Subject: Compact air cylinder with speed controls

Hello,

We make pneumatic components and sell them to builders of clamping fixtures. They keep asking for a short double-acting air cylinder, 25 mm bore and 50 mm stroke, that arrives with a speed control on each port. We expect to sell 20,000 a year. We would assemble and leak-test it on our own line, and we can invest in tooling where it pays back. Complete unit cost should be about €16.

The cylinders stand side by side at 45 mm pitch. Body and rod together may be 90 mm long with the rod in, and the height over the speed controls may be 75 mm. Many ride on moving carriages, so please keep each under 250 g.

The fixtures have four M5 screws on a 28 mm square, and some customers mount from the front, others from the rear. Tooling screws to the rod end with an M6 stud. The air comes through 4 mm plastic tube (3.9 to 4.1 mm). Tubes must go on and come off by hand, leave to any side after mounting, and survive a 50 N tug.

Supply is filtered, unoiled air, normally 5 bar and at most 10 bar, indoors at 5 to 60 °C. The cylinder moves up to 12 kg along the rod, in any position including hanging, at up to 120 mm/s; when it lies flat, the fixture's guides carry the weight. Light tooling of half a kilo runs at up to 500 mm/s. Heavier fast loads end on the fixture's own shock absorbers. Side load at the rod end is up to 10 N.

Speed must be set separately for each direction, by hand, from about 50 to 500 mm/s, and the setting must lock. The fixture senses position itself, so the cylinder needn't.

Regards,
Product management, pneumatics

---

## What the air and the payload ask for

A 25 mm bore has 491 mm². A 12 mm rod leaves 378 mm² on the front side. At 0.5 MPa that gives 245 N out and 189 N in. The 12 kg payload weighs 118 N, so it takes 48% of the push and 62% of the pull.

The highest pressure isn't the supply. With the rod pointing down, 10 bar behind the piston and a throttled exhaust, the front chamber reaches (491 + 118) / 378 = 1.6 MPa. The front closure must hold 609 N.

## Layout

| Choice | Alternative at the brief's limits | Decision |
|---|---|---|
| Body section | The same outline without channels adds 254 mm² × 72.5 mm of aluminium, or 50 g: about 276 g, over the limit | Extrusion with channels in all four sides |
| Rear end | A separate cap like the front one takes 10.6 mm instead of 4.5 mm. At 83.6 mm it fits, but adds a cap, a seal and a ring | Blind bore; the €16 aim decides |
| Throttling | Throttled supply lets a hanging 12 kg run ahead of the air | Throttled exhaust, free supply |
| Tube connection | A straight fitting puts a 14 mm socket on a 12 mm valve. Under 10 mm of the height is left for the tube to bend | Swivelling elbow |

The body is 40 × 40 × 72.5 mm. Four 5.5 mm holes run through the corner lobes, counterbored 9 × 7 mm at both ends, so it mounts from either face. The wall under the side channels is 3 mm: 1.6 × 12.5 / 3 = 6.7 MPa. The rear wall is 2.6 mm at its thinnest: 0.75 × 1 × 12.5² / 2.6² = 17 MPa.

## Closing the front and guiding the rod

The collar drops into a 26 mm seat and is held by a DIN 472 ring. The ring bears on about 44 mm² of groove wall, so 609 N gives 14 MPa.

The rod runs directly in the hard-anodised collar. A pressed-in bush would wear better, but it is one more piece to buy and fit, so the cost aim keeps it out unless the wear test calls for it. At full stroke the 10 N side load acts 55.4 mm outside the body, and the outermost guiding edges of collar and piston are only 15.7 mm apart. The collar's nose then carries 10 × 71.9 / 15.7 = 46 N. Bending in the rod is 10 × 56 / 168 = 3.3 MPa, so wear is the limit, not strength.

## Starting from a dead stop

A flat piston resting on its stop would give the air little to push on. Both piston faces therefore land on 16 mm pads. The ring round each pad is 290 mm², which gives 145 N at 0.5 MPa against the 118 N payload. An 18 mm pad would leave 118 N, and nothing for friction.

The rod's spigot has a hollow end, spun over into the piston's countersink. Its lip section is 21.7 mm², so a 378 N pull gives 17 MPa. A nut would add length, a part and a locking step.

## Metering in a small elbow

The stem screws into an M5 port, which suits the 7 mm wall. Incoming air folds the lip of a cup seal and passes freely. Outgoing air spreads the lip and must pass the needle.

The needle has an M3 × 0.35 thread and eight turns of travel. Three turns open, its slender taper leaves π/4 × (2² − 1.92²) = 0.25 mm² in the 2 mm seat. I estimate about 120 mm/s there. A finger-tight lock nut holds the setting. The needle's land meets a pressed-in guide, so it can't be screwed out under pressure.

At 1.5 N·m the stud is loaded with 1.5 / (0.2 × 0.005) = 1500 N. Its neck has 8.8 mm², so the tension is 170 MPa. Half the torque also twists the neck, which makes about 210 MPa; half-hard C360 yields near 310 MPa. Tightening torque is therefore limited to 1 to 1.5 N·m.

The elbow turns on two O-rings, whose friction holds its angle. With its release button, the socket reaches 19.4 mm from the swivel axis and stays within the body's width when it points sideways.

## Holding and releasing the tube

Six spring teeth bite when the tube is pulled. Air at 10 bar adds 13 N to the 50 N tug. The guide sleeve also holds back the pressure on the tube seal: 34 + 50 = 84 N in all. A button bends the teeth clear, so no tool is needed.

## Materials and processes

| Pieces | Material | Process, and what it asks |
|---|---|---|
| Body | aluminium 6063-T6 | Extruded, sawn, bored, burnished, hard anodised. 1.45 km a year justifies a die; the outside section must be constant |
| Collar, piston | aluminium 6061-T6 | Turned, with the fits cut in one chucking; collar hard anodised, piston chromated |
| Rod | stainless steel 304 | Turned, flats milled, shank ground |
| Stem, needle, guide, lock nut, guide sleeve | brass C360 | Turned from bar |
| Knob | brass C260 | Cold headed, so a plain blind shape |
| Elbow, back ring, release button | acetal | Injection moulded; 40,000 of each a year carry the moulds. The back ring has a flat for its gate |
| Port gasket, check seal, tube seal | nitrile | Pressed in moulds |
| Port washer | stainless steel 304 | Stamped |
| Gripper | stainless spring steel 301 | Progressive die |

Bought: retaining ring 26 × 1.2, rod seal 12 × 16 × 2.5, piston seal 25 × 18 × 3, O-rings and label. Nitrile suits 5 to 60 °C. The air is unoiled, so the seals are greased for life, and ribs on the piston seal form grease pockets. There is no magnet and no cable; two 4 mm tubes are the only lines.

## Assembly and service

1. Seal and spin the rod into the piston; fit the piston seal.
2. Fit both seals to the collar.
3. Push in the piston, then slide the collar over the rod's tapered end and fit the ring.
4. Build each needle set and press its guide into the stem, with the seals fitted.
5. Load the elbow's socket, slide the elbow on from the stud end, add the washer and screw the controller in.
6. Leak-test, label, set and lock.

With the retaining ring out, collar, rod and all cylinder seals come out forwards. A controller unscrews with an 8 mm spanner. The rod and piston stay joined.

## Check against the brief

| Target | Verdict |
|---|---|
| 25 mm bore, 50 mm stroke | Met: 25 and 50.4 mm |
| 45 mm pitch, 90 mm long, 75 mm high | Met: 40 mm, 77.5 mm, and 64.9 mm with the needles wide open |
| Under 250 g | Met by estimate: 210 g for the bare cylinder and 2 × 8 g for the controllers make 226 g; weigh the first samples |
| M5 on 28 mm square, M6 rod end | Met: both faces; thread 12 mm deep |
| 12 kg in any position | Not shown yet: 145 N at worst against 118 N leaves 27 N for seal friction, which has to be measured. If friction takes more, the pads must shrink |
| 120 mm/s with 12 kg, 500 mm/s with 0.5 kg | To be tested. There is no bumper, and I estimate the stops take 0.09 J; 12 kg with the rod and piston brings 0.087 J at 120 mm/s. That margin is too thin for an estimate: the blow on the spun lip and the retaining ring has to be worked out before release, and bumpers added if it is too hard |
| 10 N side load | Strength met: 3.3 MPa, where 304 yields at about 205 MPa. Wear to be tested, as there is no bush or wear ring; both must go in if it wears too fast |
| 10 bar | To be tested: the stresses worked out from pressure reach 17 MPa, a tenth of the yield of 6063-T6, but the front end needs a proof test for 1.6 MPa |
| 50 to 500 mm/s, lockable | Lock met; speed range to be tested |
| Tube by hand, to any side, 50 N | Direction met, but a tube that leaves sideways at 45 mm pitch has only 20 mm to bend before the next elbow, to be checked against the bend radius of the customers' tube; grip and release to be tested. The teeth clear the tube by an estimated 0.04 to 0.13 mm, which is little beside moulding scatter: the tolerances have to be summed, and the button given a longer nose or more travel if they use it up |
| €16 | Not costed, so open until all pieces and the assembly time are priced. The extrusion, blind bore, bushless collar and moulded elbow serve it |

design.py (build123d, millimetres) builds the pieces and their assembly, and ends with product, the parts list, where each made piece names the folder of its shop programs. Its other words: bodies: what moves as one, the first standing still; joins: how the copies of a body hold; joints: a tree, each at 0 in the pose drawn; flexible: thin and springy; stops: copies that meet at the end of a range; order: each copy with the way it comes from, and how far; show: about six seconds of the product at work; stands: false if it is held, hung or bolted down; mounted: what a wall, door or bench holds; set: formed after fitting; bends: pressed aside as the other moves; part_of: the larger machine; yearly: how many are made in a year; spec: the ratings, loads, sizes and flows of such a product; drives: what moves each axis; tools: tool points with their payload; tolerances: datums, sizes and fits that matter, by piece. Part 1 of 2:

FILE: design.py
"""Compact double-acting air cylinder, 25 mm bore and 50 mm stroke, with two meter-out elbow speed controllers."""

from math import cos, hypot, pi, radians, sin, sqrt, tan

from build123d import *


EDGE_BREAK, LEAD_IN = 0.2, 0.3
SEAL_LEAD = 30  # degrees, on the edges that a cylinder seal passes
DRILL_POINT = 140
HARD_COAT = 0.025  # hard anodising grows half outward, so it closes a bore by its own thickness

# ---- Body. Its z is the bore's axis, 0 at the front face; depths count toward the rear; the ports look along +y.
BORE = 25  # H8 after anodising; fine bored and roller burnished before it
STROKE = 50
TRAVEL = STROKE + 0.4  # the stroke is 50 +1/0; the retaining ring's play brings this to the middle of that band
BODY_LENGTH = 22.5 + STROKE
SIDE = 40
CORNER_CIRCLE = 52
LOBE_INNER = 10.6  # from the centre plane to where a lobe's flat ends and its 45 degree flank begins
CHANNEL_FLOOR = 15.5  # both sides and the underside
GROOVE_FLOOR = 17  # beside the port strip
STRIP_WIDTH, STRIP_TOP = 10.4, 19.5
PROFILE_R, LOBE_R = 0.5, 1
BOLT_SQUARE, COUNTERBORE_D = 28, 9  # for four ISO 4762 M5 screws
BOLT_HOLE, COUNTERBORE_DEPTH = 5.5, 7
SEAT_D = 26
SEAT_DEPTH = 5.6
SEAT_CONE_END = SEAT_DEPTH + (SEAT_D - BORE) / 2 / tan(radians(SEAL_LEAD))
RING_GROOVE_D, RING_GROOVE_WIDTH, RING_BACK = 27.2, 1.3, 3.5  # DIN 472 groove for a 26 x 1.2 ring
COLLAR_BACK = 10.6
PISTON_LENGTH = 7
BORE_DEPTH = COLLAR_BACK + TRAVEL + PISTON_LENGTH
FLOOR_RELIEF_D, FLOOR_RELIEF_DEPTH = 12, 0.5  # clears the rod's flare
REAR_RECESS_DEPTH, REAR_PAD_D, REAR_PAD_HEIGHT = 1.4, 8, 0.5
PORTS = (9, BODY_LENGTH - 5.5)
PORT_THREAD, PORT_PITCH = 5, 0.8  # M5 x 0.8 air port
PORT_THREAD_DEPTH, PORT_DEPTH, PORT_CHAMFER = 5, 6.2, 0.15  # as deep as the wall allows
AIRWAY_D, AIRWAY_END = 2, 11.5  # the drillings into the bore, and how near they come to its axis
AIRWAYS = (PORTS[0] + 1, PORTS[1] + 0.5)  # at the collar's inner edge and at the rear wall

# ---- Retaining ring, DIN 472 26 x 1.2
RING_THICKNESS, RING_WIDEST, RING_NARROWEST = 1.2, 2.8, 1.4
RING_GAP, RING_LUG_D, RING_HOLE = 5, 3.9, 2

# ---- Rod. Its z is 0 at the shoulder that the piston sits on.
ROD_NOMINAL, ROD_PLAY = 12, 0.05
ROD_D = ROD_NOMINAL - ROD_PLAY
ROD_PROUD = 5
ROD_FRONT = ROD_PROUD + COLLAR_BACK + TRAVEL
ROD_LEAD_LENGTH = 1.6
ROD_TIP_D = ROD_D - 2 * ROD_LEAD_LENGTH * tan(radians(SEAL_LEAD))
ROD_FLATS, ROD_FLATS_LENGTH, ROD_FLATS_TURN = 10, 4.5, -20  # for a 10 mm spanner
ROD_THREAD, ROD_PITCH = 6, 1  # M6 x 1 rod end
ROD_THREAD_DEPTH, ROD_HOLE_DEPTH = 12, 15
SPIGOT_HOLE, SPIGOT_D = 8, 7.98  # anaerobic sealant fills the play and keeps the two chambers apart
FLARE_D, FLARE_DEPTH = 10.5, 2
SPIGOT_HOLLOW_D, SPIGOT_HOLLOW_DEPTH = 6, 2.5  # the end is hollow, so that only a 1 mm lip is spun over into the piston

# ---- Piston, with z = 0 at its front face, and its seal
PISTON_D = BORE - 0.1
PISTON_PAD_D, FRONT_STEP, REAR_STEP = 16, 0.5, 0.8  # round the pads, air reaches enough of the piston to lift the payload off either stop
PISTON_GROOVE_D, PISTON_GROOVE_WIDTH = 18, 3.4
PISTON_GROOVE_MIDDLE = (FRONT_STEP + PISTON_LENGTH - REAR_STEP) / 2
PISTON_SEAL_ID, PISTON_SEAL_OD = 17.8, 25.7  # as moulded
PISTON_SEAL_BASE, PISTON_SEAL_BASE_D, PISTON_SEAL_WEB = 3, 20, 1.8
PISTON_SEAL_RIBS, RIB_WIDTH, RIB_HEIGHT, RIB_D = 8, 1.2, 2.8, 23.6  # grease pockets lie between the ribs

# ---- Collar and its seals. Its z is 0 at the face that bears on the retaining ring.
COLLAR_PLAY, COLLAR_END_PLAY = 0.1, 0.1  # the end play lets the ring into its groove
COLLAR_LENGTH = COLLAR_BACK - RING_BACK
NOSE_D, NOSE_LENGTH = 15, 3
GASKET_GROOVE_D, GASKET_GROOVE_WIDTH, GASKET_GROOVE_AT = 22.6, 2, 3.4
GASKET_ID, GASKET_CORD = 22.5, 1.5
COLLAR_RELIEF_D, COLLAR_RELIEF_LENGTH = 23.4, 0.9  # opens the front airway
ROD_GROOVE_D, ROD_GROOVE_WIDTH, ROD_GROOVE_AT = 16, 3, 1.5
ROD_SEAL_LENGTH, ROD_SEAL_HEEL, ROD_SEAL_FLARE, ROD_SEAL_LIP = 2.5, 1, 0.25, 0.8  # U-ring
ROD_SEAL_HOLLOW, ROD_SEAL_HOLLOW_FLOOR = 1.3, 0.3  # depth of the hollow between the lips, and its width at the floor

# ---- Label, left blank
LABEL_LENGTH, LABEL_AT, LABEL_THICKNESS = 25, 22, 0.1
LABEL_TOP, LABEL_CORNER = 4.2, 3.6  # its widths on the lobe's flat and on the cut corner

# ---- Speed controller's stem and seals. Heights count from the port face.
WASHER_D, WASHER_HOLE, WASHER_THICKNESS = 9, 6.3, 1
PORT_GASKET_HOLE, PORT_GASKET_MOUTH, PORT_GASKET_THICKNESS = 4.1, 5, 1.2  # as moulded
STEM_TIP, STUD_CHAMFER, STEM_RELIEF_D, STEM_RELIEF_WIDTH = -3.8, 0.5, 3.9, 1.2  # the short stud of an M5 air fitting, for 1 to 1.5 N m
STUD_THREAD_END = WASHER_THICKNESS - STEM_RELIEF_WIDTH
HEXAGON, HEXAGON_BOTTOM, STEM_TOP, HEXAGON_CROWN_D = 8, 12.3, 16, 7.8  # for an 8 mm spanner
# The elbow's bore is wider at the top, so that the lower O-ring and the check seal pass its cross hole unhurt.
LOWER_BORE, UPPER_BORE, SWIVEL_PLAY = 7.5, 8, 0.1  # sealing bores, without draft
STEM_LOWER_D, STEM_UPPER_D = LOWER_BORE - SWIVEL_PLAY, UPPER_BORE - SWIVEL_PLAY
O_RING_CORD, O_RING_SQUEEZE, O_GROOVE_WIDTH = 1, 0.25, 1.3  # 0.2 of squeeze is left when the tube pulls the elbow over
LOWER_RING_ID, UPPER_RING_ID = (bore - 2 * (O_RING_CORD - O_RING_SQUEEZE) for bore in (LOWER_BORE, UPPER_BORE))  # also the grooves' roots
STEM_SHOULDER = 1.4  # solid brass between the washer and the lower groove, for the stud's 1500 N
LOWER_RING_AT, UPPER_RING_AT = WASHER_THICKNESS + STEM_SHOULDER + O_GROOVE_WIDTH / 2, 10.5
CHAMBER_D, LOWER_CHAMBER, UPPER_CHAMBER = 5.3, (4.1, 5.8), (7.4, 9.1)
CHECK_GROOVE_D, CHECK_GROOVE_TOP, CHECK_BACK_D = 4.6, 7, 7.2  # the land behind the check seal keeps it from blowing through
CROSS_HOLES = ((1.2, 4.8), (1.4, 8.2))  # diameter and height, below and above the needle's seat
STEM_BORE, NEEDLE_BORE, NEEDLE_BORE_FLOOR = 2, 3.5, 7.3  # the upper edge of the stem's bore is the needle's seat
NEEDLE_SEAT = NEEDLE_BORE_FLOOR - (NEEDLE_BORE - STEM_BORE) / 2 / tan(radians(DRILL_POINT / 2))
CHECK_SEAL_LENGTH, CHECK_SEAL_HEEL, CHECK_SEAL_LIP, CHECK_SEAL_BAND = 1.75, 1.1, 0.25, 0.1  # the thin lip opens at 0.3 to 0.4 bar
CHECK_SEAL_ID, CHECK_SEAL_HEEL_D, CHECK_SEAL_OD = 4.5, 6.5, LOWER_BORE + 0.3  # as moulded
CHECK_LIP_ROOT = (6.4, 7)  # the lip's inside and outside diameters where it leaves the heel

# ---- Needle, with its heights as they are when it is shut, and its guide, lock nut and knob
NEEDLE_THREAD, NEEDLE_PITCH = 3, 0.35  # M3 x 0.35
NEEDLE_TRAVEL, NEEDLE_OPEN = 8 * NEEDLE_PITCH, 3 * NEEDLE_PITCH  # eight turns in all; it is set three turns open, for 120 mm/s at most
GUIDE_SEAT_D, GUIDE_LENGTH, GUIDE_PRESS = 6, 2.5, 0.03  # plain, H7/u7: it closes the guide's thread by under 0.01
GUIDE_BAND = [-0.007, 0.005]  # the limits of u7, from the guide's diameter as drawn
GUIDE_FLOOR = STEM_TOP - GUIDE_LENGTH - 0.1  # the guide stops on its flange
GUIDE_FLANGE_D, GUIDE_FLANGE = 7, 0.4
NUT_D, NUT_HEIGHT = 7, 1.6
NUT_AT = STEM_TOP + GUIDE_FLANGE
KNOB_D, KNOB_HEIGHT, KNOB_SLOT, KNOB_SLOT_DEPTH = 5.5, 4, 0.8, 0.7
KNOB_HOLE, KNOB_HOLE_DEPTH = 2, 2.5
KNOB_TURNS = (35, 100)
NEEDLE_CONE, NEEDLE_CONE_TOP = 10, 8.3  # the cone that shuts the seat; its half angle is in degrees
METER_D, METER_CONE, METER_END = 1.97, 1.5, 5.6  # the slender taper under it meters the first four turns
NEEDLE_TIP, NEEDLE_TIP_D = 5, 1.2
NEEDLE_LAND_D, NEEDLE_LAND = 3.4, 0.5
NEEDLE_STOP = STEM_TOP - GUIDE_LENGTH - NEEDLE_TRAVEL
NEEDLE_RING_ID, NEEDLE_GROOVE_WIDTH = 2, 1.3
NEEDLE_GROOVE = NEEDLE_STOP - NEEDLE_LAND - NEEDLE_GROOVE_WIDTH / 2
NEEDLE_RELIEF_D, NEEDLE_RELIEF_WIDTH = 2.5, 0.9
NEEDLE_SHOULDER = NUT_AT + NUT_HEIGHT + 0.6  # the cone seats before the knob meets the nut
NEEDLE_PIN_D, NEEDLE_PIN_LENGTH = KNOB_HOLE + 0.1, 2.2  # knurled

# ---- Elbow and its push-in socket. Distances along the socket count from the stem's axis.
ELBOW_D, ELBOW_END_PLAY, ELBOW_EDGE_R, DRAFT = 10, 0.1, 0.3, 0.6
ELBOW_BOTTOM, ELBOW_TOP = WASHER_THICKNESS + ELBOW_END_PLAY, HEXAGON_BOTTOM - ELBOW_END_PLAY
BORE_STEP = (CHECK_GROOVE_TOP - 0.45, CHECK_GROOVE_TOP)  # the cone between the two bores
BORE_MOUTH_D, BORE_MOUTH_DEPTH = 8.5, 0.45  # leads the upper O-ring in
SOCKET_HEIGHT, SOCKET_D, SOCKET_START, SOCKET_END = 6.8, 10, 8.3, 16.3
NECK_D, NECK_END, NECK_BLEND = 7, 7.1, 0.6
ELBOW_TURNS = (185, 245)
TUBE_BORE = 4.2  # for 4 mm air tube
TUBE_STOP, PASSAGE_D = 5.4, 3.2
SILL_AT = 4.6  # only the passage's upper half goes on through the ring, so the check seal has a whole wall
TUBE_SEAL_SEAT_D, TUBE_SEAL_AT = 6.6, 8.4
TUBE_SEAL_ID, TUBE_SEAL_OD, TUBE_SEAL_LENGTH = 3.6, 6.9, 1.6  # as moulded
TUBE_SEAL_HEEL_D, TUBE_SEAL_MOUTH_D, TUBE_SEAL_BEAD = 4.4, 4.8, (0.6, 0.9)
SLEEVE_SEAT_D, BACK_RING_AT = 8, 10.5
BACK_RING_D, BACK_RING_LENGTH, BACK_RING_LAND, BACK_RING_MOUTH, BACK_RING_FUNNEL = 7.8, 2.6, 0.3, 6.5, 30  # the funnel's half angle is in degrees
GATE_FLAT = 3.45  # from the back ring's axis; a gate vestige of 0.5 stays clear of the socket's bore
GRIPPER_AT = BACK_RING_AT + BACK_RING_LENGTH
GRIPPER_THICKNESS, GRIPPER_TEETH, GRIPPER_ROOM = 0.15, 6, 0.35  # the room lets the ring dish as its teeth open
TOOTH_ROOT, TOOTH_WIDTH, TOOTH_ROOT_R = 3.25, 1, 0.3  # the teeth are wider than the button's slits; round roots spare the ring
TOOTH_ROOT_WIDTH = TOOTH_WIDTH + 2 * TOOTH_ROOT_R
GRIPPER_BORE = 2 * (hypot(TOOTH_ROOT - TOOTH_ROOT_R, TOOTH_ROOT_WIDTH / 2) + TOOTH_ROOT_R)
TOOTH_ANGLE, TOOTH_BEND_R, TOOTH_TIP_D = 65, 0.75, 3.7  # the tips bite on ISO 14743 tube of 3.9 to 4.1
TOOTH_LENGTH = (TOOTH_ROOT - (TOOTH_BEND_R + GRIPPER_THICKNESS) * sin(radians(TOOTH_ANGLE)) - TOOTH_TIP_D / 2) / cos(radians(TOOTH_ANGLE))
SLEEVE_LENGTH, SLEEVE_END_D = SOCKET_END - GRIPPER_AT - GRIPPER_ROOM, 7.8
SLEEVE_BARB_D, SLEEVE_BARB_AT, SLEEVE_BARB_LAND = 8.35, 1.75, 0.2  # it snaps into the socket's groove, and leaves the wall unstrained
SOCKET_GROOVE_D, SOCKET_GROOVE_LEAD = 8.4, 0.6
SLEEVE_RIM_D, SLEEVE_RIM = 9.4, 0.5
SLEEVE_BORE, SLEEVE_RECESS_D, SLEEVE_CATCH = 6.1, 6.9, 1.1
BUTTON_D, BUTTON_HEAD, BUTTON_EDGE_R, BUTTON_TRAVEL = 9.2, 1.5, 0.6, 1.1
BUTTON_AT = SOCKET_END + SLEEVE_RIM + BUTTON_TRAVEL
BUTTON_SHANK_D, BUTTON_LENGTH = 5.9, 4.6  # the nose meets the teeth after half its travel; pushed home, it lifts them off the tube
BUTTON_TIP_D, BUTTON_NOSE_D, BUTTON_NOSE = 4.8, 5.2, 0.8
BARB_D, BARB_AT, BARB_LAND = 6.6, BUTTON_TRAVEL + SLEEVE_RIM + SLEEVE_CATCH, 0.2
BUTTON_SLIT = 0.6  # four slits make the shank a sprung collet

STANDING = (Align.CENTER, Align.CENTER, Align.MIN)
HANGING = (Align.CENTER, Align.CENTER, Align.MAX)


def half_section(*corners):
    """The half section of a round piece, from (diameter, z) corners."""
    with BuildSketch(Plane.XZ, mode=Mode.PRIVATE) as section:
        with BuildLine():
            Polyline(*[(d / 2, z) for d, z in corners], close=True)
        make_face()
    return section.sketch


def band(inner_d, outer_d, z0, z1):
    """The half section of a plain ring or groove."""
    return half_section((inner_d, z0), (outer_d, z0), (outer_d, z1), (inner_d, z1))


def circles(builder, d, *heights):
    """The round edges about z that have this diameter and one of these heights."""
    rounds = builder.edges().filter_by(GeomType.CIRCLE)
    return [e for e in rounds if abs(2 * e.radius - d) < 1e-3 and any((e.arc_center - Vector(0, 0, z)).length < 1e-3 for z in heights)]


def point_length(d):
    """The length of a drill's point."""
    return d / 2 / tan(radians(DRILL_POINT / 2))


def body_profile():
    """The extruded section: four lobes, three channels, and the port strip between two grooves."""
    half = SIDE / 2
    with BuildSketch(mode=Mode.PRIVATE) as profile:
        Rectangle(SIDE, SIDE)
        Circle(CORNER_CIRCLE / 2, mode=Mode.INTERSECT)
        fillet(profile.vertices(), LOBE_R)
        for turn, floor in ((0, GROOVE_FLOOR), (90, CHANNEL_FLOOR), (180, CHANNEL_FLOOR), (270, CHANNEL_FLOOR)):
            foot = LOBE_INNER - (half - floor)
            Polygon((-foot, floor), (foot, floor), (LOBE_INNER, half), (-LOBE_INNER, half), align=None, rotation=turn, mode=Mode.SUBTRACT)
        Rectangle(STRIP_WIDTH, STRIP_TOP, align=(Align.CENTER, Align.MIN))
        fillet([v for v in profile.vertices() if min(abs(v.X), abs(v.Y)) < LOBE_INNER + 0.1], PROFILE_R)
    return profile.sketch


def make_body():
    with BuildPart() as body:
        extrude(body_profile(), amount=BODY_LENGTH, dir=(0, 0, -1))
        # Bore, collar seat and ring groove
        revolve(half_section((0, 0), (SEAT_D, 0), (SEAT_D, -SEAT_DEPTH), (BORE, -SEAT_CONE_END), (BORE, -BORE_DEPTH), (0, -BORE_DEPTH)), Axis.Z, mode=Mode.SUBTRACT)
        revolve(band(BORE, RING_GROOVE_D, -RING_BACK, RING_GROOVE_WIDTH - RING_BACK), Axis.Z, mode=Mode.SUBTRACT)
        with Locations((0, 0, -BORE_DEPTH)):
            Cylinder(FLOOR_RELIEF_D / 2, FLOOR_RELIEF_DEPTH, align=HANGING, mode=Mode.SUBTRACT)
        chamfer(circles(body, SEAT_D, 0), 2 * EDGE_BREAK)
        # Rear recess with its centre pad
        with Locations((0, 0, REAR_RECESS_DEPTH - BODY_LENGTH)):
            Cylinder(BORE / 2, REAR_RECESS_DEPTH, align=HANGING, mode=Mode.SUBTRACT)
            Cylinder(REAR_PAD_D / 2, REAR_PAD_HEIGHT, align=HANGING)
        # Bolt holes, counterbored from both ends
        for end in (Plane.XY, Plane((0, 0, -BODY_LENGTH), z_dir=(0, 0, -1))):
            with Locations(end), GridLocations(BOLT_SQUARE, BOLT_SQUARE, 2, 2):
                CounterBoreHole(BOLT_HOLE / 2, COUNTERBORE_D / 2, COUNTERBORE_DEPTH, BODY_LENGTH / 2)
                CounterSinkHole(COUNTERBORE_D / 2, COUNTERBORE_D / 2 + EDGE_BREAK, COUNTERBORE_DEPTH, 90)
        # Ports and their airways
        for port, airway in zip(PORTS, AIRWAYS):
            with Locations(Plane((0, STRIP_TOP, -port), z_dir=(0, 1, 0))):
                CounterSinkHole(PORT_THREAD / 2, PORT_THREAD / 2 + PORT_CHAMFER, PORT_THREAD_DEPTH, 90)
                Cylinder((PORT_THREAD - PORT_PITCH) / 2, PORT_DEPTH, align=HANGING, mode=Mode.SUBTRACT)
            with Locations(Plane((0, STRIP_TOP, -airway), z_dir=(0, 1, 0))):
                Cylinder(AIRWAY_D / 2, STRIP_TOP - AIRWAY_END, align=HANGING, mode=Mode.SUBTRACT)
    return body.part


def collar_outline():
    """The collar's outside from the nose to the inner face, as (diameter, z)."""
    flange_d, spigot_d = SEAT_D - COLLAR_PLAY, BORE - COLLAR_PLAY
    shift = COLLAR_PLAY / 2 / tan(radians(SEAL_LEAD)) - COLLAR_END_PLAY
    relief = COLLAR_RELIEF_LENGTH - COLLAR_LENGTH
    return [(NOSE_D, NOSE_LENGTH), (NOSE_D, 0), (flange_d, 0), (flange_d, RING_BACK - SEAT_DEPTH - shift), (spigot_d, RING_BACK - SEAT_CONE_END - shift),
            (spigot_d, relief), (COLLAR_RELIEF_D, relief), (COLLAR_RELIEF_D, -COLLAR_LENGTH)]


def make_collar():
    with BuildPart() as collar:
        revolve(half_section((ROD_NOMINAL, NOSE_LENGTH), *collar_outline(), (ROD_NOMINAL, -COLLAR_LENGTH)), Axis.Z)
        revolve(band(GASKET_GROOVE_D, SEAT_D, -GASKET_GROOVE_AT, -GASKET_GROOVE_AT - GASKET_GROOVE_WIDTH), Axis.Z, mode=Mode.SUBTRACT)
        revolve(band(ROD_NOMINAL, ROD_GROOVE_D, -ROD_GROOVE_AT, -ROD_GROOVE_AT - ROD_GROOVE_WIDTH), Axis.Z, mode=Mode.SUBTRACT)
        chamfer(circles(collar, ROD_NOMINAL, NOSE_LENGTH, -COLLAR_LENGTH) + circles(collar, NOSE_D, NOSE_LENGTH) + circles(collar, COLLAR_RELIEF_D, -COLLAR_LENGTH), LEAD_IN)
    return collar.part


def make_retaining_ring():
    """As it sits in its groove, with the gap and the lugs toward +y."""
    outer = RING_GROOVE_D / 2
    lug = Vector((RING_GAP + RING_LUG_D) / 2, sqrt((outer - RING_LUG_D / 2 - 0.05) ** 2 - ((RING_GAP + RING_LUG_D) / 2) ** 2))
    with BuildPart() as ring:
        with BuildSketch():
            Circle(outer)
            with Locations((0, (RING_WIDEST - RING_NARROWEST) / 2)):
                Circle(outer - (RING_WIDEST + RING_NARROWEST) / 2, mode=Mode.SUBTRACT)
            Polygon((0, 0), 2 * lug, (-2 * lug.X, 2 * lug.Y), align=None, mode=Mode.SUBTRACT)
            with Locations(lug, (-lug.X, lug.Y)):
                Circle(RING_LUG_D / 2)
                Circle(RING_HOLE / 2, mode=Mode.SUBTRACT)
        extrude(amount=RING_THICKNESS)
    return ring.part


def spigot_blank_length():
    """The straight lip holds the metal of the flare."""
    lip = FLARE_DEPTH * (FLARE_D + SPIGOT_HOLLOW_D) / (SPIGOT_D + SPIGOT_HOLLOW_D)
    return PISTON_LENGTH - FLARE_DEPTH + lip


def make_rod(flared=True):
    with BuildPart() as rod:
        revolve(half_section((0, 0), (ROD_D, 0), (ROD_D, ROD_FRONT - ROD_LEAD_LENGTH), (ROD_TIP_D, ROD_FRONT), (0, ROD_FRONT)), Axis.Z)
        Cylinder(SPIGOT_D / 2, PISTON_LENGTH if flared else spigot_blank_length(), align=HANGING)
        # The spigot's hollow end
        tail, hollow = -spigot_blank_length(), SPIGOT_HOLLOW_DEPTH - PISTON_LENGTH
        revolve(half_section((0, tail), (SPIGOT_HOLLOW_D, tail), (SPIGOT_HOLLOW_D, hollow), (0, hollow + point_length(SPIGOT_HOLLOW_D))), Axis.Z, mode=Mode.SUBTRACT)
        if flared:
            with Locations((0, 0, -PISTON_LENGTH)):
                Cone(FLARE_D / 2, SPIGOT_D / 2, FLARE_DEPTH, align=STANDING)
                Cone((FLARE_D - SPIGOT_D + SPIGOT_HOLLOW_D) / 2, SPIGOT_HOLLOW_D / 2, FLARE_DEPTH, align=STANDING, mode=Mode.SUBTRACT)
        else:
            chamfer(circles(rod, SPIGOT_D, tail), LEAD_IN)
        # Female end
        core = ROD_THREAD - ROD_PITCH
        with Locations((0, 0, ROD_FRONT)):
            CounterSinkHole(ROD_THREAD / 2, ROD_THREAD / 2 + LEAD_IN, ROD_THREAD_DEPTH, 90)
        floor = ROD_FRONT - ROD_HOLE_DEPTH
        revolve(half_section((0, ROD_FRONT), (core, ROD_FRONT), (core, floor), (0, floor - point_length(core))), Axis.Z, mode=Mode.SUBTRACT)
        # Spanner flats, which run out in a ramp that lifts the rod seal's lip
        flat, outside, flat_end = ROD_FLATS / 2, ROD_NOMINAL / 2, ROD_FRONT - ROD_FLATS_LENGTH
        with BuildSketch(Plane.YZ):
            Polygon((flat, ROD_FRONT), (flat, flat_end), (outside, flat_end - (outside - flat) / tan(radians(SEAL_LEAD))), (outside, ROD_FRONT), align=None)
            mirror(about=Plane.YZ)
        extrude(amount=outside, both=True, mode=Mode.SUBTRACT)
    return rod.part


def make_piston():
    rim_back = REAR_STEP - PISTON_LENGTH
    with BuildPart() as piston:
        Cylinder(PISTON_PAD_D / 2, PISTON_LENGTH, align=HANGING)
        revolve(band(0, PISTON_D, -FRONT_STEP, rim_back), Axis.Z)
        revolve(band(PISTON_GROOVE_D, BORE, -PISTON_GROOVE_MIDDLE - PISTON_GROOVE_WIDTH / 2, -PISTON_GROOVE_MIDDLE + PISTON_GROOVE_WIDTH / 2), Axis.Z, mode=Mode.SUBTRACT)
        Hole(SPIGOT_HOLE / 2)
        with Locations((0, 0, -PISTON_LENGTH)):
            Cone(FLARE_D / 2, SPIGOT_D / 2, FLARE_DEPTH, align=STANDING, mode=Mode.SUBTRACT)
        chamfer(circles(piston, PISTON_D, -FRONT_STEP, rim_back) + circles(piston, SPIGOT_HOLE, 0), LEAD_IN)
    return piston.part


def make_piston_seal():
    """A round crown on a narrow web, so that it seals both ways; z = 0 is its middle."""
    with BuildPart() as seal:
        revolve(band(PISTON_SEAL_ID, PISTON_SEAL_BASE_D, -PISTON_SEAL_BASE / 2, PISTON_SEAL_BASE / 2), Axis.Z)
        crown = (PISTON_SEAL_OD - PISTON_SEAL_WEB) / 2
        revolve(band(PISTON_SEAL_ID, 2 * crown, -PISTON_SEAL_WEB / 2, PISTON_SEAL_WEB / 2), Axis.Z)
        with BuildSketch(Plane.XZ):
            with BuildLine():
                arc = ThreePointArc((crown, -PISTON_SEAL_WEB / 2), (PISTON_SEAL_OD / 2, 0), (crown, PISTON_SEAL_WEB / 2))
                Line(arc @ 1, arc @ 0)
            make_face()
        revolve(axis=Axis.Z)
        rib_root = (PISTON_SEAL_ID + PISTON_SEAL_BASE_D) / 4
        with PolarLocations(rib_root, PISTON_SEAL_RIBS):
            Box(RIB_D / 2 - rib_root, RIB_WIDTH, RIB_HEIGHT, align=(Align.MIN, Align.CENTER, Align.CENTER))
    return seal.part


def make_rod_seal():
    """A U-ring with its heel on z = 0 and its lips toward the pressure."""
    inner_lip, outer_lip = ROD_NOMINAL - 2 * ROD_SEAL_FLARE, ROD_GROOVE_D + 2 * ROD_SEAL_FLARE
    with BuildPart() as seal:
        revolve(half_section((ROD_NOMINAL, 0), (ROD_GROOVE_D, 0), (ROD_GROOVE_D, -ROD_SEAL_HEEL), (outer_lip, -ROD_SEAL_LENGTH), (inner_lip, -ROD_SEAL_LENGTH), (ROD_NOMINAL, -ROD_SEAL_HEEL)), Axis.Z)
        middle, floor = (ROD_NOMINAL + ROD_GROOVE_D) / 2, ROD_SEAL_HOLLOW - ROD_SEAL_LENGTH
        revolve(half_section((inner_lip + 2 * ROD_SEAL_LIP, -ROD_SEAL_LENGTH), (outer_lip - 2 * ROD_SEAL_LIP, -ROD_SEAL_LENGTH),
                             (middle + ROD_SEAL_HOLLOW_FLOOR, floor), (middle - ROD_SEAL_HOLLOW_FLOOR, floor)), Axis.Z, mode=Mode.SUBTRACT)
    return seal.part


def make_o_ring(bore, cord=O_RING_CORD):
    with BuildPart() as ring:
        Torus((bore + cord) / 2, cord / 2)
    return ring.part


def make_label():
    """It lies on the body's section, about the bore's axis: on the lobe's flat, over its edge and on the cut corner."""
    rise, reach = SIDE / 2 - LOBE_R, CORNER_CIRCLE / 2 - LOBE_R
    flat_end = sqrt(reach**2 - rise**2)
    over_edge, round_corner = Vector(flat_end, rise).get_angle(Vector(0, 1)), 360 * LABEL_CORNER / (pi * CORNER_CIRCLE)
    with BuildPart() as label:
        with BuildSketch():
            with BuildLine():
                top = Line((flat_end - LABEL_TOP, (SIDE + LABEL_THICKNESS) / 2), (flat_end, (SIDE + LABEL_THICKNESS) / 2))
                edge = JernArc(top @ 1, top % 1, LOBE_R + LABEL_THICKNESS / 2, -over_edge)
                JernArc(edge @ 1, edge % 1, (CORNER_CIRCLE + LABEL_THICKNESS) / 2, -round_corner)
            trace(line_width=LABEL_THICKNESS)
        extrude(amount=LABEL_LENGTH, dir=(0, 0, -1))
    return label.part


def make_port_washer():
    with BuildPart() as washer:
        Cylinder(WASHER_D / 2, WASHER_THICKNESS, align=STANDING)
        Hole(WASHER_HOLE / 2)
    return washer.part


def make_port_gasket():
    """The rubber core of the port washer. Its lip centres the washer on the stem's neck and keeps it behind the thread."""
    proud = (PORT_GASKET_THICKNESS - WASHER_THICKNESS) / 2
    bottom, top = -proud, WASHER_THICKNESS + proud
    with BuildPart() as gasket:
        revolve(half_section((PORT_GASKET_MOUTH, bottom), (WASHER_HOLE, bottom), (WASHER_HOLE, top), (PORT_GASKET_MOUTH, top), (PORT_GASKET_HOLE, WASHER_THICKNESS / 2)), Axis.Z)
        chamfer(circles(gasket, WASHER_HOLE, bottom, top), proud)
    return gasket.part


def stem_grooves():
    """Root diameter, bottom and top of each groove round the stem."""
    half = O_GROOVE_WIDTH / 2
    return [(LOWER_RING_ID, LOWER_RING_AT - half, LOWER_RING_AT + half), (CHAMBER_D, *LOWER_CHAMBER), (CHECK_GROOVE_D, LOWER_CHAMBER[1], CHECK_GROOVE_TOP),
            (CHECK_BACK_D, CHECK_GROOVE_TOP, UPPER_CHAMBER[0]), (CHAMBER_D, *UPPER_CHAMBER), (UPPER_RING_ID, UPPER_RING_AT - half, UPPER_RING_AT + half)]


def hexagon_crown():
    """The 30 degree chamfer on the hexagon, as (diameter, z)."""
    return [(HEXAGON_CROWN_D, STEM_TOP), (ELBOW_D, STEM_TOP - (ELBOW_D - HEXAGON_CROWN_D) / 2 * tan(radians(30)))]


def guide_seat():
    """The seat of the needle's guide, and the chamfer that leads the needle's O-ring into its bore."""
    return [(GUIDE_SEAT_D + 2 * LEAD_IN, STEM_TOP), (GUIDE_SEAT_D, STEM_TOP - LEAD_IN), (GUIDE_SEAT_D, GUIDE_FLOOR),
            (NEEDLE_BORE + 2 * LEAD_IN, GUIDE_FLOOR), (NEEDLE_BORE, GUIDE_FLOOR - LEAD_IN)]


def make_stem():
    with BuildPart() as stem:
        with BuildSketch(Plane.XY.offset(HEXAGON_BOTTOM)):
            RegularPolygon(HEXAGON / 2, 6, major_radius=False)
        extrude(amount=STEM_TOP - HEXAGON_BOTTOM)
        revolve(half_section(*hexagon_crown(), (ELBOW_D, STEM_TOP)), Axis.Z, mode=Mode.SUBTRACT)
        # Swivel shank and M5 stud
        revolve(band(0, STEM_UPPER_D, UPPER_CHAMBER[1], HEXAGON_BOTTOM), Axis.Z)
        revolve(band(0, STEM_LOWER_D, WASHER_THICKNESS, UPPER_CHAMBER[1]), Axis.Z)
        revolve(band(0, STEM_RELIEF_D, STUD_THREAD_END, WASHER_THICKNESS), Axis.Z)
        revolve(band(0, PORT_THREAD, STEM_TIP, STUD_THREAD_END), Axis.Z)
        chamfer(circles(stem, PORT_THREAD, STEM_TIP), STUD_CHAMFER)
        for root, bottom, top in stem_grooves():
            revolve(band(root, ELBOW_D, bottom, top), Axis.Z, mode=Mode.SUBTRACT)
        # Guide seat, needle bore, valve seat and the way down to the port
        revolve(half_section((0, STEM_TOP), *guide_seat(), (NEEDLE_BORE, NEEDLE_BORE_FLOOR), (STEM_BORE, NEEDLE_SEAT), (STEM_BORE, STEM_TIP), (0, STEM_TIP)), Axis.Z, mode=Mode.SUBTRACT)
        for d, height in CROSS_HOLES:
            with Locations(Plane.YZ.shift_origin((0, 0, height))):
                Cylinder(d / 2, ELBOW_D, mode=Mode.SUBTRACT)
    return stem.part


def make_check_seal():
    """A cup with its heel on z = 0. Air on its way in folds the lip; air on its way out spreads it and must pass the needle."""
    inside, outside = CHECK_LIP_ROOT
    with BuildPart() as seal:
        revolve(half_section((CHECK_SEAL_ID, 0), (CHECK_SEAL_HEEL_D, 0), (outside, -CHECK_SEAL_HEEL), (CHECK_SEAL_OD, CHECK_SEAL_BAND - CHECK_SEAL_LENGTH), (CHECK_SEAL_OD, -CHECK_SEAL_LENGTH),
                             (CHECK_SEAL_OD - 2 * CHECK_SEAL_LIP, -CHECK_SEAL_LENGTH), (inside, -CHECK_SEAL_HEEL), (CHECK_SEAL_ID, -CHECK_SEAL_HEEL)), Axis.Z)
    return seal.part


def needle_point():
    """Tip, metering taper and shutting cone, as (diameter, z)."""
    shutting, metering = (2 * tan(radians(angle)) for angle in (NEEDLE_CONE, METER_CONE))
    knee = NEEDLE_SEAT - (STEM_BORE - METER_D) / shutting
    return [(NEEDLE_TIP_D, NEEDLE_TIP), (METER_D - metering * (knee - METER_END), METER_END), (METER_D, knee), (STEM_BORE + shutting * (NEEDLE_CONE_TOP - NEEDLE_SEAT), NEEDLE_CONE_TOP)]


def make_needle():
    pin_top = NEEDLE_SHOULDER + NEEDLE_PIN_LENGTH
    with BuildPart() as needle:
        revolve(half_section((0, NEEDLE_TIP), *needle_point(), (NEEDLE_LAND_D, NEEDLE_CONE_TOP), (NEEDLE_LAND_D, NEEDLE_STOP),
                             (NEEDLE_THREAD, NEEDLE_STOP), (NEEDLE_THREAD, NEEDLE_SHOULDER), (NEEDLE_PIN_D, NEEDLE_SHOULDER), (NEEDLE_PIN_D, pin_top), (0, pin_top)), Axis.Z)
        revolve(band(NEEDLE_RING_ID, NEEDLE_BORE, NEEDLE_GROOVE - NEEDLE_GROOVE_WIDTH / 2, NEEDLE_GROOVE + NEEDLE_GROOVE_WIDTH / 2), Axis.Z, mode=Mode.SUBTRACT)
        revolve(band(NEEDLE_RELIEF_D, NEEDLE_BORE, NEEDLE_STOP, NEEDLE_STOP + NEEDLE_RELIEF_WIDTH), Axis.Z, mode=Mode.SUBTRACT)
        chamfer(circles(needle, NEEDLE_PIN_D, pin_top), LEAD_IN)
        chamfer(circles(needle, NEEDLE_THREAD, NEEDLE_SHOULDER), EDGE_BREAK)
    return needle.part


def make_needle_guide():
    """It carries the needle's thread and keeps the needle in. Its wall is thicker than the hexagon's, which takes up the press fit; z = 0 is the underside of its flange."""
    with BuildPart() as guide:
        Cylinder(GUIDE_FLANGE_D / 2, GUIDE_FLANGE, align=STANDING)
        Cylinder((GUIDE_SEAT_D + GUIDE_PRESS) / 2, GUIDE_LENGTH, align=HANGING)
        Hole(NEEDLE_THREAD / 2)
        chamfer(circles(guide, GUIDE_SEAT_D + GUIDE_PRESS, -GUIDE_LENGTH), LEAD_IN)
    return guide.part


def make_lock_nut():
    """Round, with a knurled rim."""
    with BuildPart() as nut:
        Cylinder(NUT_D / 2, NUT_HEIGHT, align=STANDING)
        Hole(NEEDLE_THREAD / 2)
        chamfer(circles(nut, NUT_D, 0, NUT_HEIGHT), EDGE_BREAK)
    return nut.part


def make_knob():
    """Knurled, with a slot for a screwdriver."""
    with BuildPart() as knob:
        Cylinder(KNOB_D / 2, KNOB_HEIGHT, align=STANDING)
        Cylinder(KNOB_HOLE / 2, KNOB_HOLE_DEPTH, align=STANDING, mode=Mode.SUBTRACT)
        chamfer(circles(knob, KNOB_D, 0, KNOB_HEIGHT), LEAD_IN)
        with Locations((0, 0, KNOB_HEIGHT)):
            Box(2 * KNOB_D, KNOB_SLOT, KNOB_SLOT_DEPTH, align=HANGING, mode=Mode.SUBTRACT)
    return knob.part


SOCKET = Location((0, 0, SOCKET_HEIGHT), (0, 90, 0))  # z along the socket


def taper(length):
    """What the draft adds to a diameter over this length."""
    return 2 * length * tan(radians(DRAFT))


def swivel_bore():
    """The bore of the elbow's ring from bottom to top, as (diameter, z). The two cores meet under the cone."""
    low, high = BORE_STEP
    return [(LOWER_BORE, ELBOW_BOTTOM), (LOWER_BORE, low), (UPPER_BORE, high), (UPPER_BORE, ELBOW_TOP - BORE_MOUTH_DEPTH), (BORE_MOUTH_D, ELBOW_TOP)]


def socket_bore():
    """The steps inside the socket from the sill outward, as (diameter, distance). The groove's catch slopes at 45 degrees, so that it strips off its core."""
    catch = SOCKET_END - SLEEVE_BARB_AT
    groove_start, groove_end = catch - SLEEVE_BARB_LAND, catch - (SOCKET_GROOVE_D - SLEEVE_BARB_D) / 2
    return [(PASSAGE_D, SILL_AT), (PASSAGE_D, TUBE_STOP), (TUBE_BORE, TUBE_STOP),
            (TUBE_BORE + taper(TUBE_SEAL_AT - TUBE_STOP), TUBE_SEAL_AT - LEAD_IN), (TUBE_BORE + LEAD_IN, TUBE_SEAL_AT),
            (TUBE_SEAL_SEAT_D, TUBE_SEAL_AT), (TUBE_SEAL_SEAT_D, BACK_RING_AT - LEAD_IN), (TUBE_SEAL_SEAT_D + LEAD_IN, BACK_RING_AT), (SLEEVE_SEAT_D, BACK_RING_AT),
            (SLEEVE_SEAT_D, groove_start - SOCKET_GROOVE_LEAD), (SOCKET_GROOVE_D, groove_start), (SOCKET_GROOVE_D, groove_end),
            (SLEEVE_SEAT_D, catch + (SLEEVE_BARB_D - SLEEVE_SEAT_D) / 2), (SLEEVE_SEAT_D, SOCKET_END - LEAD_IN), (SLEEVE_SEAT_D + LEAD_IN, SOCKET_END)]


def socket_room():
    """The socket's bore and the half-round window that leads from it into the ring, along z."""
    with BuildPart(mode=Mode.PRIVATE) as room:
        revolve(half_section((0, SILL_AT), *socket_bore(), (0, SOCKET_END)), Axis.Z)
        Cylinder(PASSAGE_D / 2, SILL_AT, 180, rotation=(0, 0, 90), align=(Align.CENTER, Align.MIN, Align.MIN))
    return room.part


def make_elbow():
    """The ring is drafted both ways from the socket's axis, where the mould parts."""
    outside = [(ELBOW_D - taper(abs(z - SOCKET_HEIGHT)), z) for z in (ELBOW_BOTTOM, SOCKET_HEIGHT, ELBOW_TOP)]
    socket_axis = Axis((0, 0, SOCKET_HEIGHT), (1, 0, 0))
    with BuildPart() as elbow:
        revolve(half_section((0, ELBOW_BOTTOM), *outside, (0, ELBOW_TOP)), Axis.Z)
        fillet(circles(elbow, *outside[0]) + circles(elbow, *outside[-1]), ELBOW_EDGE_R)
        revolve(SOCKET * half_section((0, 0), (NECK_D, 0), (NECK_D, NECK_END), (SOCKET_D, SOCKET_START), (SOCKET_D, SOCKET_END), (0, SOCKET_END)), socket_axis)
        rounds = elbow.edges().filter_by(GeomType.CIRCLE)
        fillet([e for e in rounds if any(abs(e.arc_center.X - x) < 1e-3 for x in (NECK_END, SOCKET_START))], NECK_BLEND)
        fillet(elbow.edges().filter_by(GeomType.BSPLINE), NECK_BLEND)
        revolve(half_section((0, ELBOW_BOTTOM), *swivel_bore(), (0, ELBOW_TOP)), Axis.Z, mode=Mode.SUBTRACT)
        with Locations(SOCKET):
            add(socket_room(), mode=Mode.SUBTRACT)
    return elbow.part


def make_tube_seal():
    """A ring with a bead that hugs the tube."""
    with BuildPart() as seal:
        revolve(half_section((TUBE_SEAL_HEEL_D, 0), (TUBE_SEAL_OD, 0), (TUBE_SEAL_OD, TUBE_SEAL_LENGTH), (TUBE_SEAL_MOUTH_D, TUBE_SEAL_LENGTH),
                             (TUBE_SEAL_ID, TUBE_SEAL_BEAD[1]), (TUBE_SEAL_ID, TUBE_SEAL_BEAD[0])), Axis.Z)
        chamfer(circles(seal, TUBE_SEAL_OD, 0, TUBE_SEAL_LENGTH), LEAD_IN)
    return seal.part


def make_back_ring():
    """It holds the tube seal down and carries the gripper. Its funnel leaves room for the teeth, and leads a slanting tube into the seal."""
    funnel_top = BACK_RING_LAND + (BACK_RING_MOUTH - TUBE_BORE) / 2 / tan(radians(BACK_RING_FUNNEL))
    with BuildPart() as ring:
        Cylinder(BACK_RING_D / 2, BACK_RING_LENGTH, align=STANDING)
        revolve(half_section((0, 0), (TUBE_BORE, 0), (TUBE_BORE, BACK_RING_LAND), (BACK_RING_MOUTH, funnel_top), (BACK_RING_MOUTH, BACK_RING_LENGTH), (0, BACK_RING_LENGTH)), Axis.Z, mode=Mode.SUBTRACT)
        chamfer(circles(ring, BACK_RING_D, 0), EDGE_BREAK)
        # The flat that the gate stands on
        split(bisect_by=Plane.YZ.offset(-GATE_FLAT), keep=Keep.TOP)
    return ring.part


def make_gripper():
    """A flat ring on z = 0 whose teeth lean away from the socket's mouth. The ring lies free and is the spring: it dishes when the teeth open."""
    with BuildPart(mode=Mode.PRIVATE) as tooth:
        with BuildSketch(Plane.XZ):
            with BuildLine():
                bend = JernArc((TOOTH_ROOT, GRIPPER_THICKNESS / 2), (-1, 0), TOOTH_BEND_R + GRIPPER_THICKNESS / 2, TOOTH_ANGLE)
                Line(bend @ 1, bend @ 1 + (bend % 1) * TOOTH_LENGTH)
            trace(line_width=GRIPPER_THICKNESS)
        extrude(amount=TOOTH_ROOT_WIDTH / 2, both=True)
    with BuildPart() as gripper:
        with BuildSketch():
            Circle(BACK_RING_D / 2)
            with PolarLocations(0, GRIPPER_TEETH):
                Rectangle(TOOTH_ROOT, TOOTH_ROOT_WIDTH, align=(Align.MIN, Align.CENTER), mode=Mode.SUBTRACT)
        extrude(amount=GRIPPER_THICKNESS)
        with PolarLocations(0, GRIPPER_TEETH):
            add(tooth.part)
        # The gaps between the teeth
        with BuildSketch() as gaps:
            Circle(GRIPPER_BORE / 2)
            with PolarLocations(0, GRIPPER_TEETH):
                Rectangle(GRIPPER_BORE, TOOTH_WIDTH, align=(Align.MIN, Align.CENTER), mode=Mode.SUBTRACT)
            fillet([v for v in gaps.vertices() if hypot(v.X, v.Y) > TOOTH_ROOT], TOOTH_ROOT_R)
        extrude(amount=TOOTH_ROOT, both=True, mode=Mode.SUBTRACT)
    return gripper.part


def sleeve_barb():
    """The barb round the guide sleeve, from the sleeve's inner end to the barb's edge, as (diameter, z)."""
    return [(SLEEVE_END_D, -SLEEVE_LENGTH), (SLEEVE_BARB_D, -SLEEVE_BARB_AT - SLEEVE_BARB_LAND), (SLEEVE_BARB_D, -SLEEVE_BARB_AT)]


def make_guide_sleeve():
    """Its barb holds it in the socket against the air and a pull on the tube; z = 0 is the underside of its rim."""
    with BuildPart() as sleeve:
        Cylinder(SLEEVE_RIM_D / 2, SLEEVE_RIM, align=STANDING)
        revolve(half_section((0, -SLEEVE_LENGTH), *sleeve_barb(), (SLEEVE_SEAT_D, -SLEEVE_BARB_AT), (SLEEVE_SEAT_D, 0), (0, 0)), Axis.Z)
        Hole(SLEEVE_BORE / 2)
        revolve(band(0, SLEEVE_RECESS_D, -SLEEVE_LENGTH, -SLEEVE_CATCH), Axis.Z, mode=Mode.SUBTRACT)
        chamfer(circles(sleeve, SLEEVE_BORE, SLEEVE_RIM), LEAD_IN)
    return sleeve.part


def make_release_button():
    """z = 0 is the underside of its head."""
    with BuildPart() as button:
        Cylinder(BUTTON_D / 2, BUTTON_HEAD, align=STANDING)
        fillet(circles(button, BUTTON_D, BUTTON_HEAD), BUTTON_EDGE_R)
        revolve(half_section((0, 0), (BUTTON_SHANK_D, 0), (BUTTON_SHANK_D, -BARB_AT), (BARB_D, -BARB_AT), (BARB_D, -BARB_AT - BARB_LAND),
                             (BUTTON_NOSE_D, BUTTON_NOSE - BUTTON_LENGTH), (BUTTON_TIP_D, -BUTTON_LENGTH), (0, -BUTTON_LENGTH)), Axis.Z)
        Hole(TUBE_BORE / 2)
        chamfer(circles(button, TUBE_BORE, BUTTON_HEAD), LEAD_IN)
        for turn in (0, 90):
            Box(BUTTON_D, BUTTON_SLIT, BUTTON_LENGTH, rotation=(0, 0, turn), align=HANGING, mode=Mode.SUBTRACT)
    return button.part

# ---- Places in the product: the rod points to -y, the ports look up.
CYLINDER = Location((0, 0, SIDE / 2), (90, 0, 0))
COLLAR = CYLINDER * Pos(0, 0, -RING_BACK)
PISTON = CYLINDER * Pos(0, 0, PISTON_LENGTH - BORE_DEPTH) * Rot(0, 0, ROD_FLATS_TURN)
STEMS = [Location((0, y, SIDE / 2 + STRIP_TOP)) for y in PORTS]
NEEDLES = [stem * Pos(0, 0, NEEDLE_OPEN) for stem in STEMS]
ELBOWS = [stem * Rot(0, 0, turn) for stem, turn in zip(STEMS, ELBOW_TURNS)]
SOCKETS = [elbow * SOCKET for elbow in ELBOWS]

if __name__ == "__main__":
    washer, port_gasket, stem, check_seal = make_port_washer(), make_port_gasket(), make_stem(), make_check_seal()
    lower_ring, upper_ring, needle_ring = make_o_ring(LOWER_RING_ID), make_o_ring(UPPER_RING_ID), make_o_ring(NEEDLE_RING_ID)
    needle, guide, nut, knob = make_needle(), make_needle_guide(), make_lock_nut(), make_knob()
    elbow, tube_seal, back_ring = make_elbow(), make_tube_seal(), make_back_ring()
    gripper, sleeve, button = make_gripper(), make_guide_sleeve(), make_release_button()
    assembly = Compound(children=[
        CYLINDER * make_body(),  # Body-1
        CYLINDER * Pos(0, 0, -LABEL_AT) * make_label(),  # Label-1
        COLLAR * make_collar(),  # Collar-1
        COLLAR * make_retaining_ring(),  # Retaining ring-1
        COLLAR * Pos(0, 0, -ROD_GROOVE_AT) * make_rod_seal(),  # Rod seal-1
        COLLAR * Pos(0, 0, -GASKET_GROOVE_AT - GASKET_GROOVE_WIDTH / 2) * make_o_ring(GASKET_ID, GASKET_CORD),  # Tube gasket-1
        PISTON * make_rod(),  # Rod-1
        PISTON * make_piston(),  # Piston-1
        PISTON * Pos(0, 0, -PISTON_GROOVE_MIDDLE) * make_piston_seal(),  # Piston seal-1
        *[at * washer for at in STEMS],  # Port washer
        *[at * port_gasket for at in STEMS],  # Port gasket
        *[at * stem for at in STEMS],  # Stem
        *[at * Pos(0, 0, LOWER_RING_AT) * lower_ring for at in STEMS],  # Lower O-ring
        *[at * Pos(0, 0, UPPER_RING_AT) * upper_ring for at in STEMS],  # Upper O-ring
        *[at * Pos(0, 0, CHECK_GROOVE_TOP) * check_seal for at in STEMS],  # Check seal
        *[at * Pos(0, 0, STEM_TOP) * guide for at in STEMS],  # Needle guide
        *[at * Pos(0, 0, NUT_AT) * nut for at in STEMS],  # Lock nut
        *[at * needle for at in NEEDLES],  # Needle
        *[at * Pos(0, 0, NEEDLE_GROOVE) * needle_ring for at in NEEDLES],  # Needle O-ring
        *[at * Pos(0, 0, NEEDLE_SHOULDER) * Rot(0, 0, turn) * knob for at, turn in zip(NEEDLES, KNOB_TURNS)],  # Knob
        *[at * elbow for at in ELBOWS],  # Elbow
        *[at * Pos(0, 0, TUBE_SEAL_AT) * tube_seal for at in SOCKETS],  # Tube seal
        *[at * Pos(0, 0, BACK_RING_AT) * back_ring for at in SOCKETS],  # Back ring
        *[at * Pos(0, 0, GRIPPER_AT) * gripper for at in SOCKETS],  # Gripper
        *[at * Pos(0, 0, SOCKET_END) * sleeve for at in SOCKETS],  # Guide sleeve
        *[at * Pos(0, 0, BUTTON_AT) * button for at in SOCKETS],  # Release button
    ])


def place(location, z=0.0):
    """The point at z on a location's axis."""
    return [round(v, 3) for v in (location * Pos(0, 0, z)).position]


def way(location, sign=1):
    return [round(sign * v, 6) for v in location.z_axis.direction]


def thread(male, d, pitch, z0, z1):
    return {"male": male, "d": d, "pitch": pitch, "from": [0, 0, z0], "to": [0, 0, z1]}


def needle_turns(mm):
    return round(mm / NEEDLE_PITCH * 360, 1)


UP, DOWN, FORWARD, BACK = [0, 0, 1], [0, 0, -1], [0, -1, 0], [0, 1, 0]
ENDS = ((1, "front"), (2, "rear"))
SHUT, WIDE_OPEN = needle_turns(-NEEDLE_OPEN), needle_turns(NEEDLE_TRAVEL - NEEDLE_OPEN)
NUT_FREE = needle_turns(NEEDLE_SHOULDER + NEEDLE_OPEN - NUT_AT - NUT_HEIGHT)
PISTON_AREA = pi * BORE**2 / 4
WORKING_BAR, MOST_BAR = 5, 10
RATED_PUSH, PEAK_PUSH = (round(PISTON_AREA * bar / 10) for bar in (WORKING_BAR, MOST_BAR))
# Limits of this type, which has no bumper, bush or wear ring:
# - Its own stops take 0.09 J: the full payload may arrive at 120 mm/s, and 0.65 kg at the top speed. More than that ends on the machine's shock absorbers.
# - The payload acts along the rod, lifted upright or on the machine's guides. Across its end the rod takes only the side load.
PAYLOAD_KG, TOP_SPEED, SIDE_LOAD = 12, 500, 10


def controller_bodies(n, end):
    return {f"{end} elbow": [f"Elbow-{n}", f"Tube seal-{n}", f"Back ring-{n}", f"Gripper-{n}", f"Guide sleeve-{n}"],
            f"{end} button": [f"Release button-{n}"],
            f"{end} needle": [f"Needle-{n}", f"Needle O-ring-{n}", f"Knob-{n}"],
            f"{end} lock nut": [f"Lock nut-{n}"]}


def controller_joins(n):
    return [[f"Port gasket-{n}", f"Port washer-{n}", "overmould"],
            [f"Needle guide-{n}", f"Stem-{n}", "press"], [f"Guide sleeve-{n}", f"Elbow-{n}", "snap"],
            [f"Knob-{n}", f"Needle-{n}", "press"]]  # the pin's knurl is drawn plain


def controller_joints(n, end):
    stem, socket = STEMS[n - 1], SOCKETS[n - 1]
    return [{"name": f"{end} swivel", "type": "hinge", "on": "frame", "moves": f"{end} elbow", "at": place(stem, SOCKET_HEIGHT), "axis": UP,
             "holds_by": [f"Upper O-ring-{n}", f"Elbow-{n}"]},
            {"name": f"{end} release", "type": "slide", "on": f"{end} elbow", "moves": f"{end} button", "at": place(socket, SOCKET_END), "axis": way(socket, -1),
             "range": [0, BUTTON_TRAVEL], "holds_by": "hand"},  # the teeth push it back; over the outer half it floats on its barbs
            {"name": f"{end} needle", "type": "screw", "on": "frame", "moves": f"{end} needle", "at": place(stem, STEM_TOP), "axis": UP, "pitch": NEEDLE_PITCH,
             "range": [SHUT, WIDE_OPEN], "after": {f"{end} lock": NUT_FREE - 90}, "holds_by": [f"Lock nut-{n}", f"Needle guide-{n}"]},
            {"name": f"{end} lock", "type": "screw", "on": f"{end} needle", "moves": f"{end} lock nut", "at": place(stem, NUT_AT), "axis": UP, "pitch": NEEDLE_PITCH,
             "range": [-WIDE_OPEN, NUT_FREE], "after": {f"{end} needle": WIDE_OPEN}}]


def controller_stops(n, end):
    return [{"joint": f"{end} release", "at": 0, "between": [f"Release button-{n}", f"Guide sleeve-{n}"]},
            {"joint": f"{end} release", "at": BUTTON_TRAVEL, "between": [f"Release button-{n}", f"Guide sleeve-{n}"]},
            {"joint": f"{end} needle", "at": SHUT, "between": [f"Needle-{n}", f"Stem-{n}"]},
            {"joint": f"{end} needle", "at": WIDE_OPEN, "between": [f"Needle-{n}", f"Needle guide-{n}"]},
            {"joint": f"{end} lock", "at": -WIDE_OPEN, "between": [f"Lock nut-{n}", f"Needle guide-{n}"]},
            {"joint": f"{end} lock", "at": NUT_FREE, "between": [f"Lock nut-{n}", f"Knob-{n}"]}]


def controller_flow(n, end):
    """The exhaust, from the cylinder past the needle to the tube."""
    return {"of": "air", "bar": MOST_BAR, "in": [0, AIRWAYS[n - 1], (SIDE + BORE) / 2 + 0.5], "out": place(SOCKETS[n - 1], TUBE_STOP + 1),
            "open": {f"{end} needle": WIDE_OPEN}, "shut": {f"{end} needle": SHUT}, "bore": 1}


def controller_order(n, end):
    out = way(SOCKETS[n - 1])
    needle = [{"put": [f"Needle-{n}"]},
              {"put": [f"Needle O-ring-{n}"], "from": DOWN, "travel": 8},
              {"put": [f"Needle guide-{n}"], "from": UP, "travel": 12},
              {"put": [f"Lock nut-{n}"], "from": UP, "travel": 10},
              {"put": [f"Knob-{n}"], "from": UP, "travel": 6}]
    elbow = [{"put": [f"Elbow-{n}"]},
             *[{"put": [f"{piece}-{n}"], "from": out, "travel": 12} for piece in ("Tube seal", "Back ring", "Gripper", "Guide sleeve", "Release button")]]
    washer = [{"put": [f"Port washer-{n}"]}, {"put": [f"Port gasket-{n}"], "from": UP, "travel": 3}]  # the rubber is moulded in place
    controller = [{"put": [f"Stem-{n}"]},
                  {"put": [f"Upper O-ring-{n}"], "from": DOWN, "travel": 18},
                  {"put": [f"Check seal-{n}"], "from": DOWN, "travel": 14},
                  {"put": [f"Lower O-ring-{n}"], "from": DOWN, "travel": 10},
                  {"put": [f"@{end} needle set"], "from": UP, "travel": 15},
                  {"put": [f"@{end} elbow set"], "from": DOWN, "travel": 20},
                  {"put": [f"@{end} washer set"], "from": DOWN, "travel": 8}]
    return [{"group": f"{end} needle set", "steps": needle}, {"group": f"{end} elbow set", "steps": elbow}, {"group": f"{end} washer set", "steps": washer},
            {"group": f"{end} controller", "steps": controller}, {"put": [f"@{end} controller"], "from": UP, "travel": 10}]


# Supply: filtered air at 0.5 to 10 bar from the machine's five-port valve, by one 4 mm tube to each socket. There are no electrics.
# Each way runs: socket, upper chamber, past the check seal and the needle (in) or the needle alone (out), stem bore, port, airway, cylinder.
product = {
    "name": "Compact air cylinder, 25 mm bore, 50 mm stroke, with speed controllers",
    "yearly": 20000,
    "pieces": {
        "Body": {"folder": "body", "material": "aluminium 6063-T6", "finish": "anodised aluminium",
                 "threads": [{"male": False, "d": PORT_THREAD, "pitch": PORT_PITCH, "from": [0, STRIP_TOP, -z], "to": [0, STRIP_TOP - PORT_THREAD_DEPTH, -z]} for z in PORTS]},
        "Label": {"bought": "blank self-adhesive film label 25 x 8.5", "material": "PET", "finish": "white plastic", "flexible": True},
        "Collar": {"folder": "collar", "material": "aluminium 6061-T6", "finish": "anodised aluminium"},
        "Retaining ring": {"bought": "retaining ring DIN 472 26 x 1.2, phosphated", "material": "spring steel", "finish": "blackened steel", "flexible": True},
        "Rod seal": {"bought": f"pneumatic rod seal, U-ring {ROD_NOMINAL} x {ROD_GROOVE_D} x {ROD_SEAL_LENGTH}", "material": "rubber NBR", "finish": "black rubber"},
        "Tube gasket": {"bought": f"ORING {GASKET_ID}x{GASKET_CORD}", "material": "rubber NBR"},
        "Rod": {"folder": "rod", "material": "stainless steel 304", "finish": "stainless steel", "set": True},
        "Piston": {"folder": "piston", "material": "aluminium 6061-T6", "finish": "aluminium"},
        "Piston seal": {"bought": f"pneumatic piston seal, double-acting, {BORE} x {PISTON_GROOVE_D} x {PISTON_SEAL_BASE}", "material": "rubber NBR", "finish": "black rubber"},
        "Port washer": {"folder": "port_washer", "material": "stainless steel 304", "finish": "stainless steel"},
        "Port gasket": {"folder": "port_gasket", "material": "rubber NBR", "finish": "black rubber"},
        "Stem": {"folder": "stem", "material": "brass C360", "finish": "brass",
                 "threads": [thread(True, PORT_THREAD, PORT_PITCH, STEM_TIP, STUD_THREAD_END)]},
        "Lower O-ring": {"bought": f"ORING {LOWER_RING_ID:g}x{O_RING_CORD}", "material": "rubber NBR"},
        "Upper O-ring": {"bought": f"ORING {UPPER_RING_ID:g}x{O_RING_CORD}", "material": "rubber NBR"},
        "Check seal": {"folder": "check_seal", "material": "rubber NBR", "finish": "black rubber"},
        "Needle guide": {"folder": "needle_guide", "material": "brass C360", "finish": "brass",
                         "threads": [thread(False, NEEDLE_THREAD, NEEDLE_PITCH, -GUIDE_LENGTH, GUIDE_FLANGE)]},
        "Lock nut": {"folder": "lock_nut", "material": "brass C360", "finish": "nickel",
                     "threads": [thread(False, NEEDLE_THREAD, NEEDLE_PITCH, 0, NUT_HEIGHT)]},
        "Needle": {"folder": "needle", "material": "brass C360", "finish": "brass",
                   "threads": [thread(True, NEEDLE_THREAD, NEEDLE_PITCH, NEEDLE_STOP + NEEDLE_RELIEF_WIDTH, NEEDLE_SHOULDER)]},
        "Needle O-ring": {"bought": f"ORING {NEEDLE_RING_ID}x{O_RING_CORD}", "material": "rubber NBR"},
        "Knob": {"folder": "knob", "material": "brass C260", "finish": "brass"},
        "Elbow": {"folder": "elbow", "material": "acetal (POM)", "finish": "black plastic"},
        "Tube seal": {"folder": "tube_seal", "material": "rubber NBR", "finish": "black rubber"},
        "Back ring": {"folder": "back_ring", "material": "acetal (POM)", "finish": "white plastic"},
        "Gripper": {"folder": "gripper", "material": "stainless spring steel 301", "finish": "stainless steel", "flexible": True},
        "Guide sleeve": {"folder": "guide_sleeve", "material": "brass C360", "finish": "nickel"},
        "Release button": {"folder": "release_button", "material": "acetal (POM)", "finish": "#2450b4 plastic", "flexible": True},  # only its four fingers flex
    },
    "bodies": {"frame": ["Body-1"], "rod": ["Rod-1", "Piston-1", "Piston seal-1"], **controller_bodies(*ENDS[0]), **controller_bodies(*ENDS[1])},
    "joins": [["Rod-1", "Piston-1", "stake"], ["Rod-1", "Piston-1", "glue"], ["Retaining ring-1", "Body-1", "snap"], ["Label-1", "Body-1", "glue"], *controller_joins(1), *controller_joins(2)],
    "joints": [{"name": "stroke", "type": "slide", "on": "frame", "moves": "rod", "at": place(COLLAR), "axis": FORWARD, "range": [0, TRAVEL]},  # the round rod is also free to spin
               *controller_joints(*ENDS[0]), *controller_joints(*ENDS[1])],
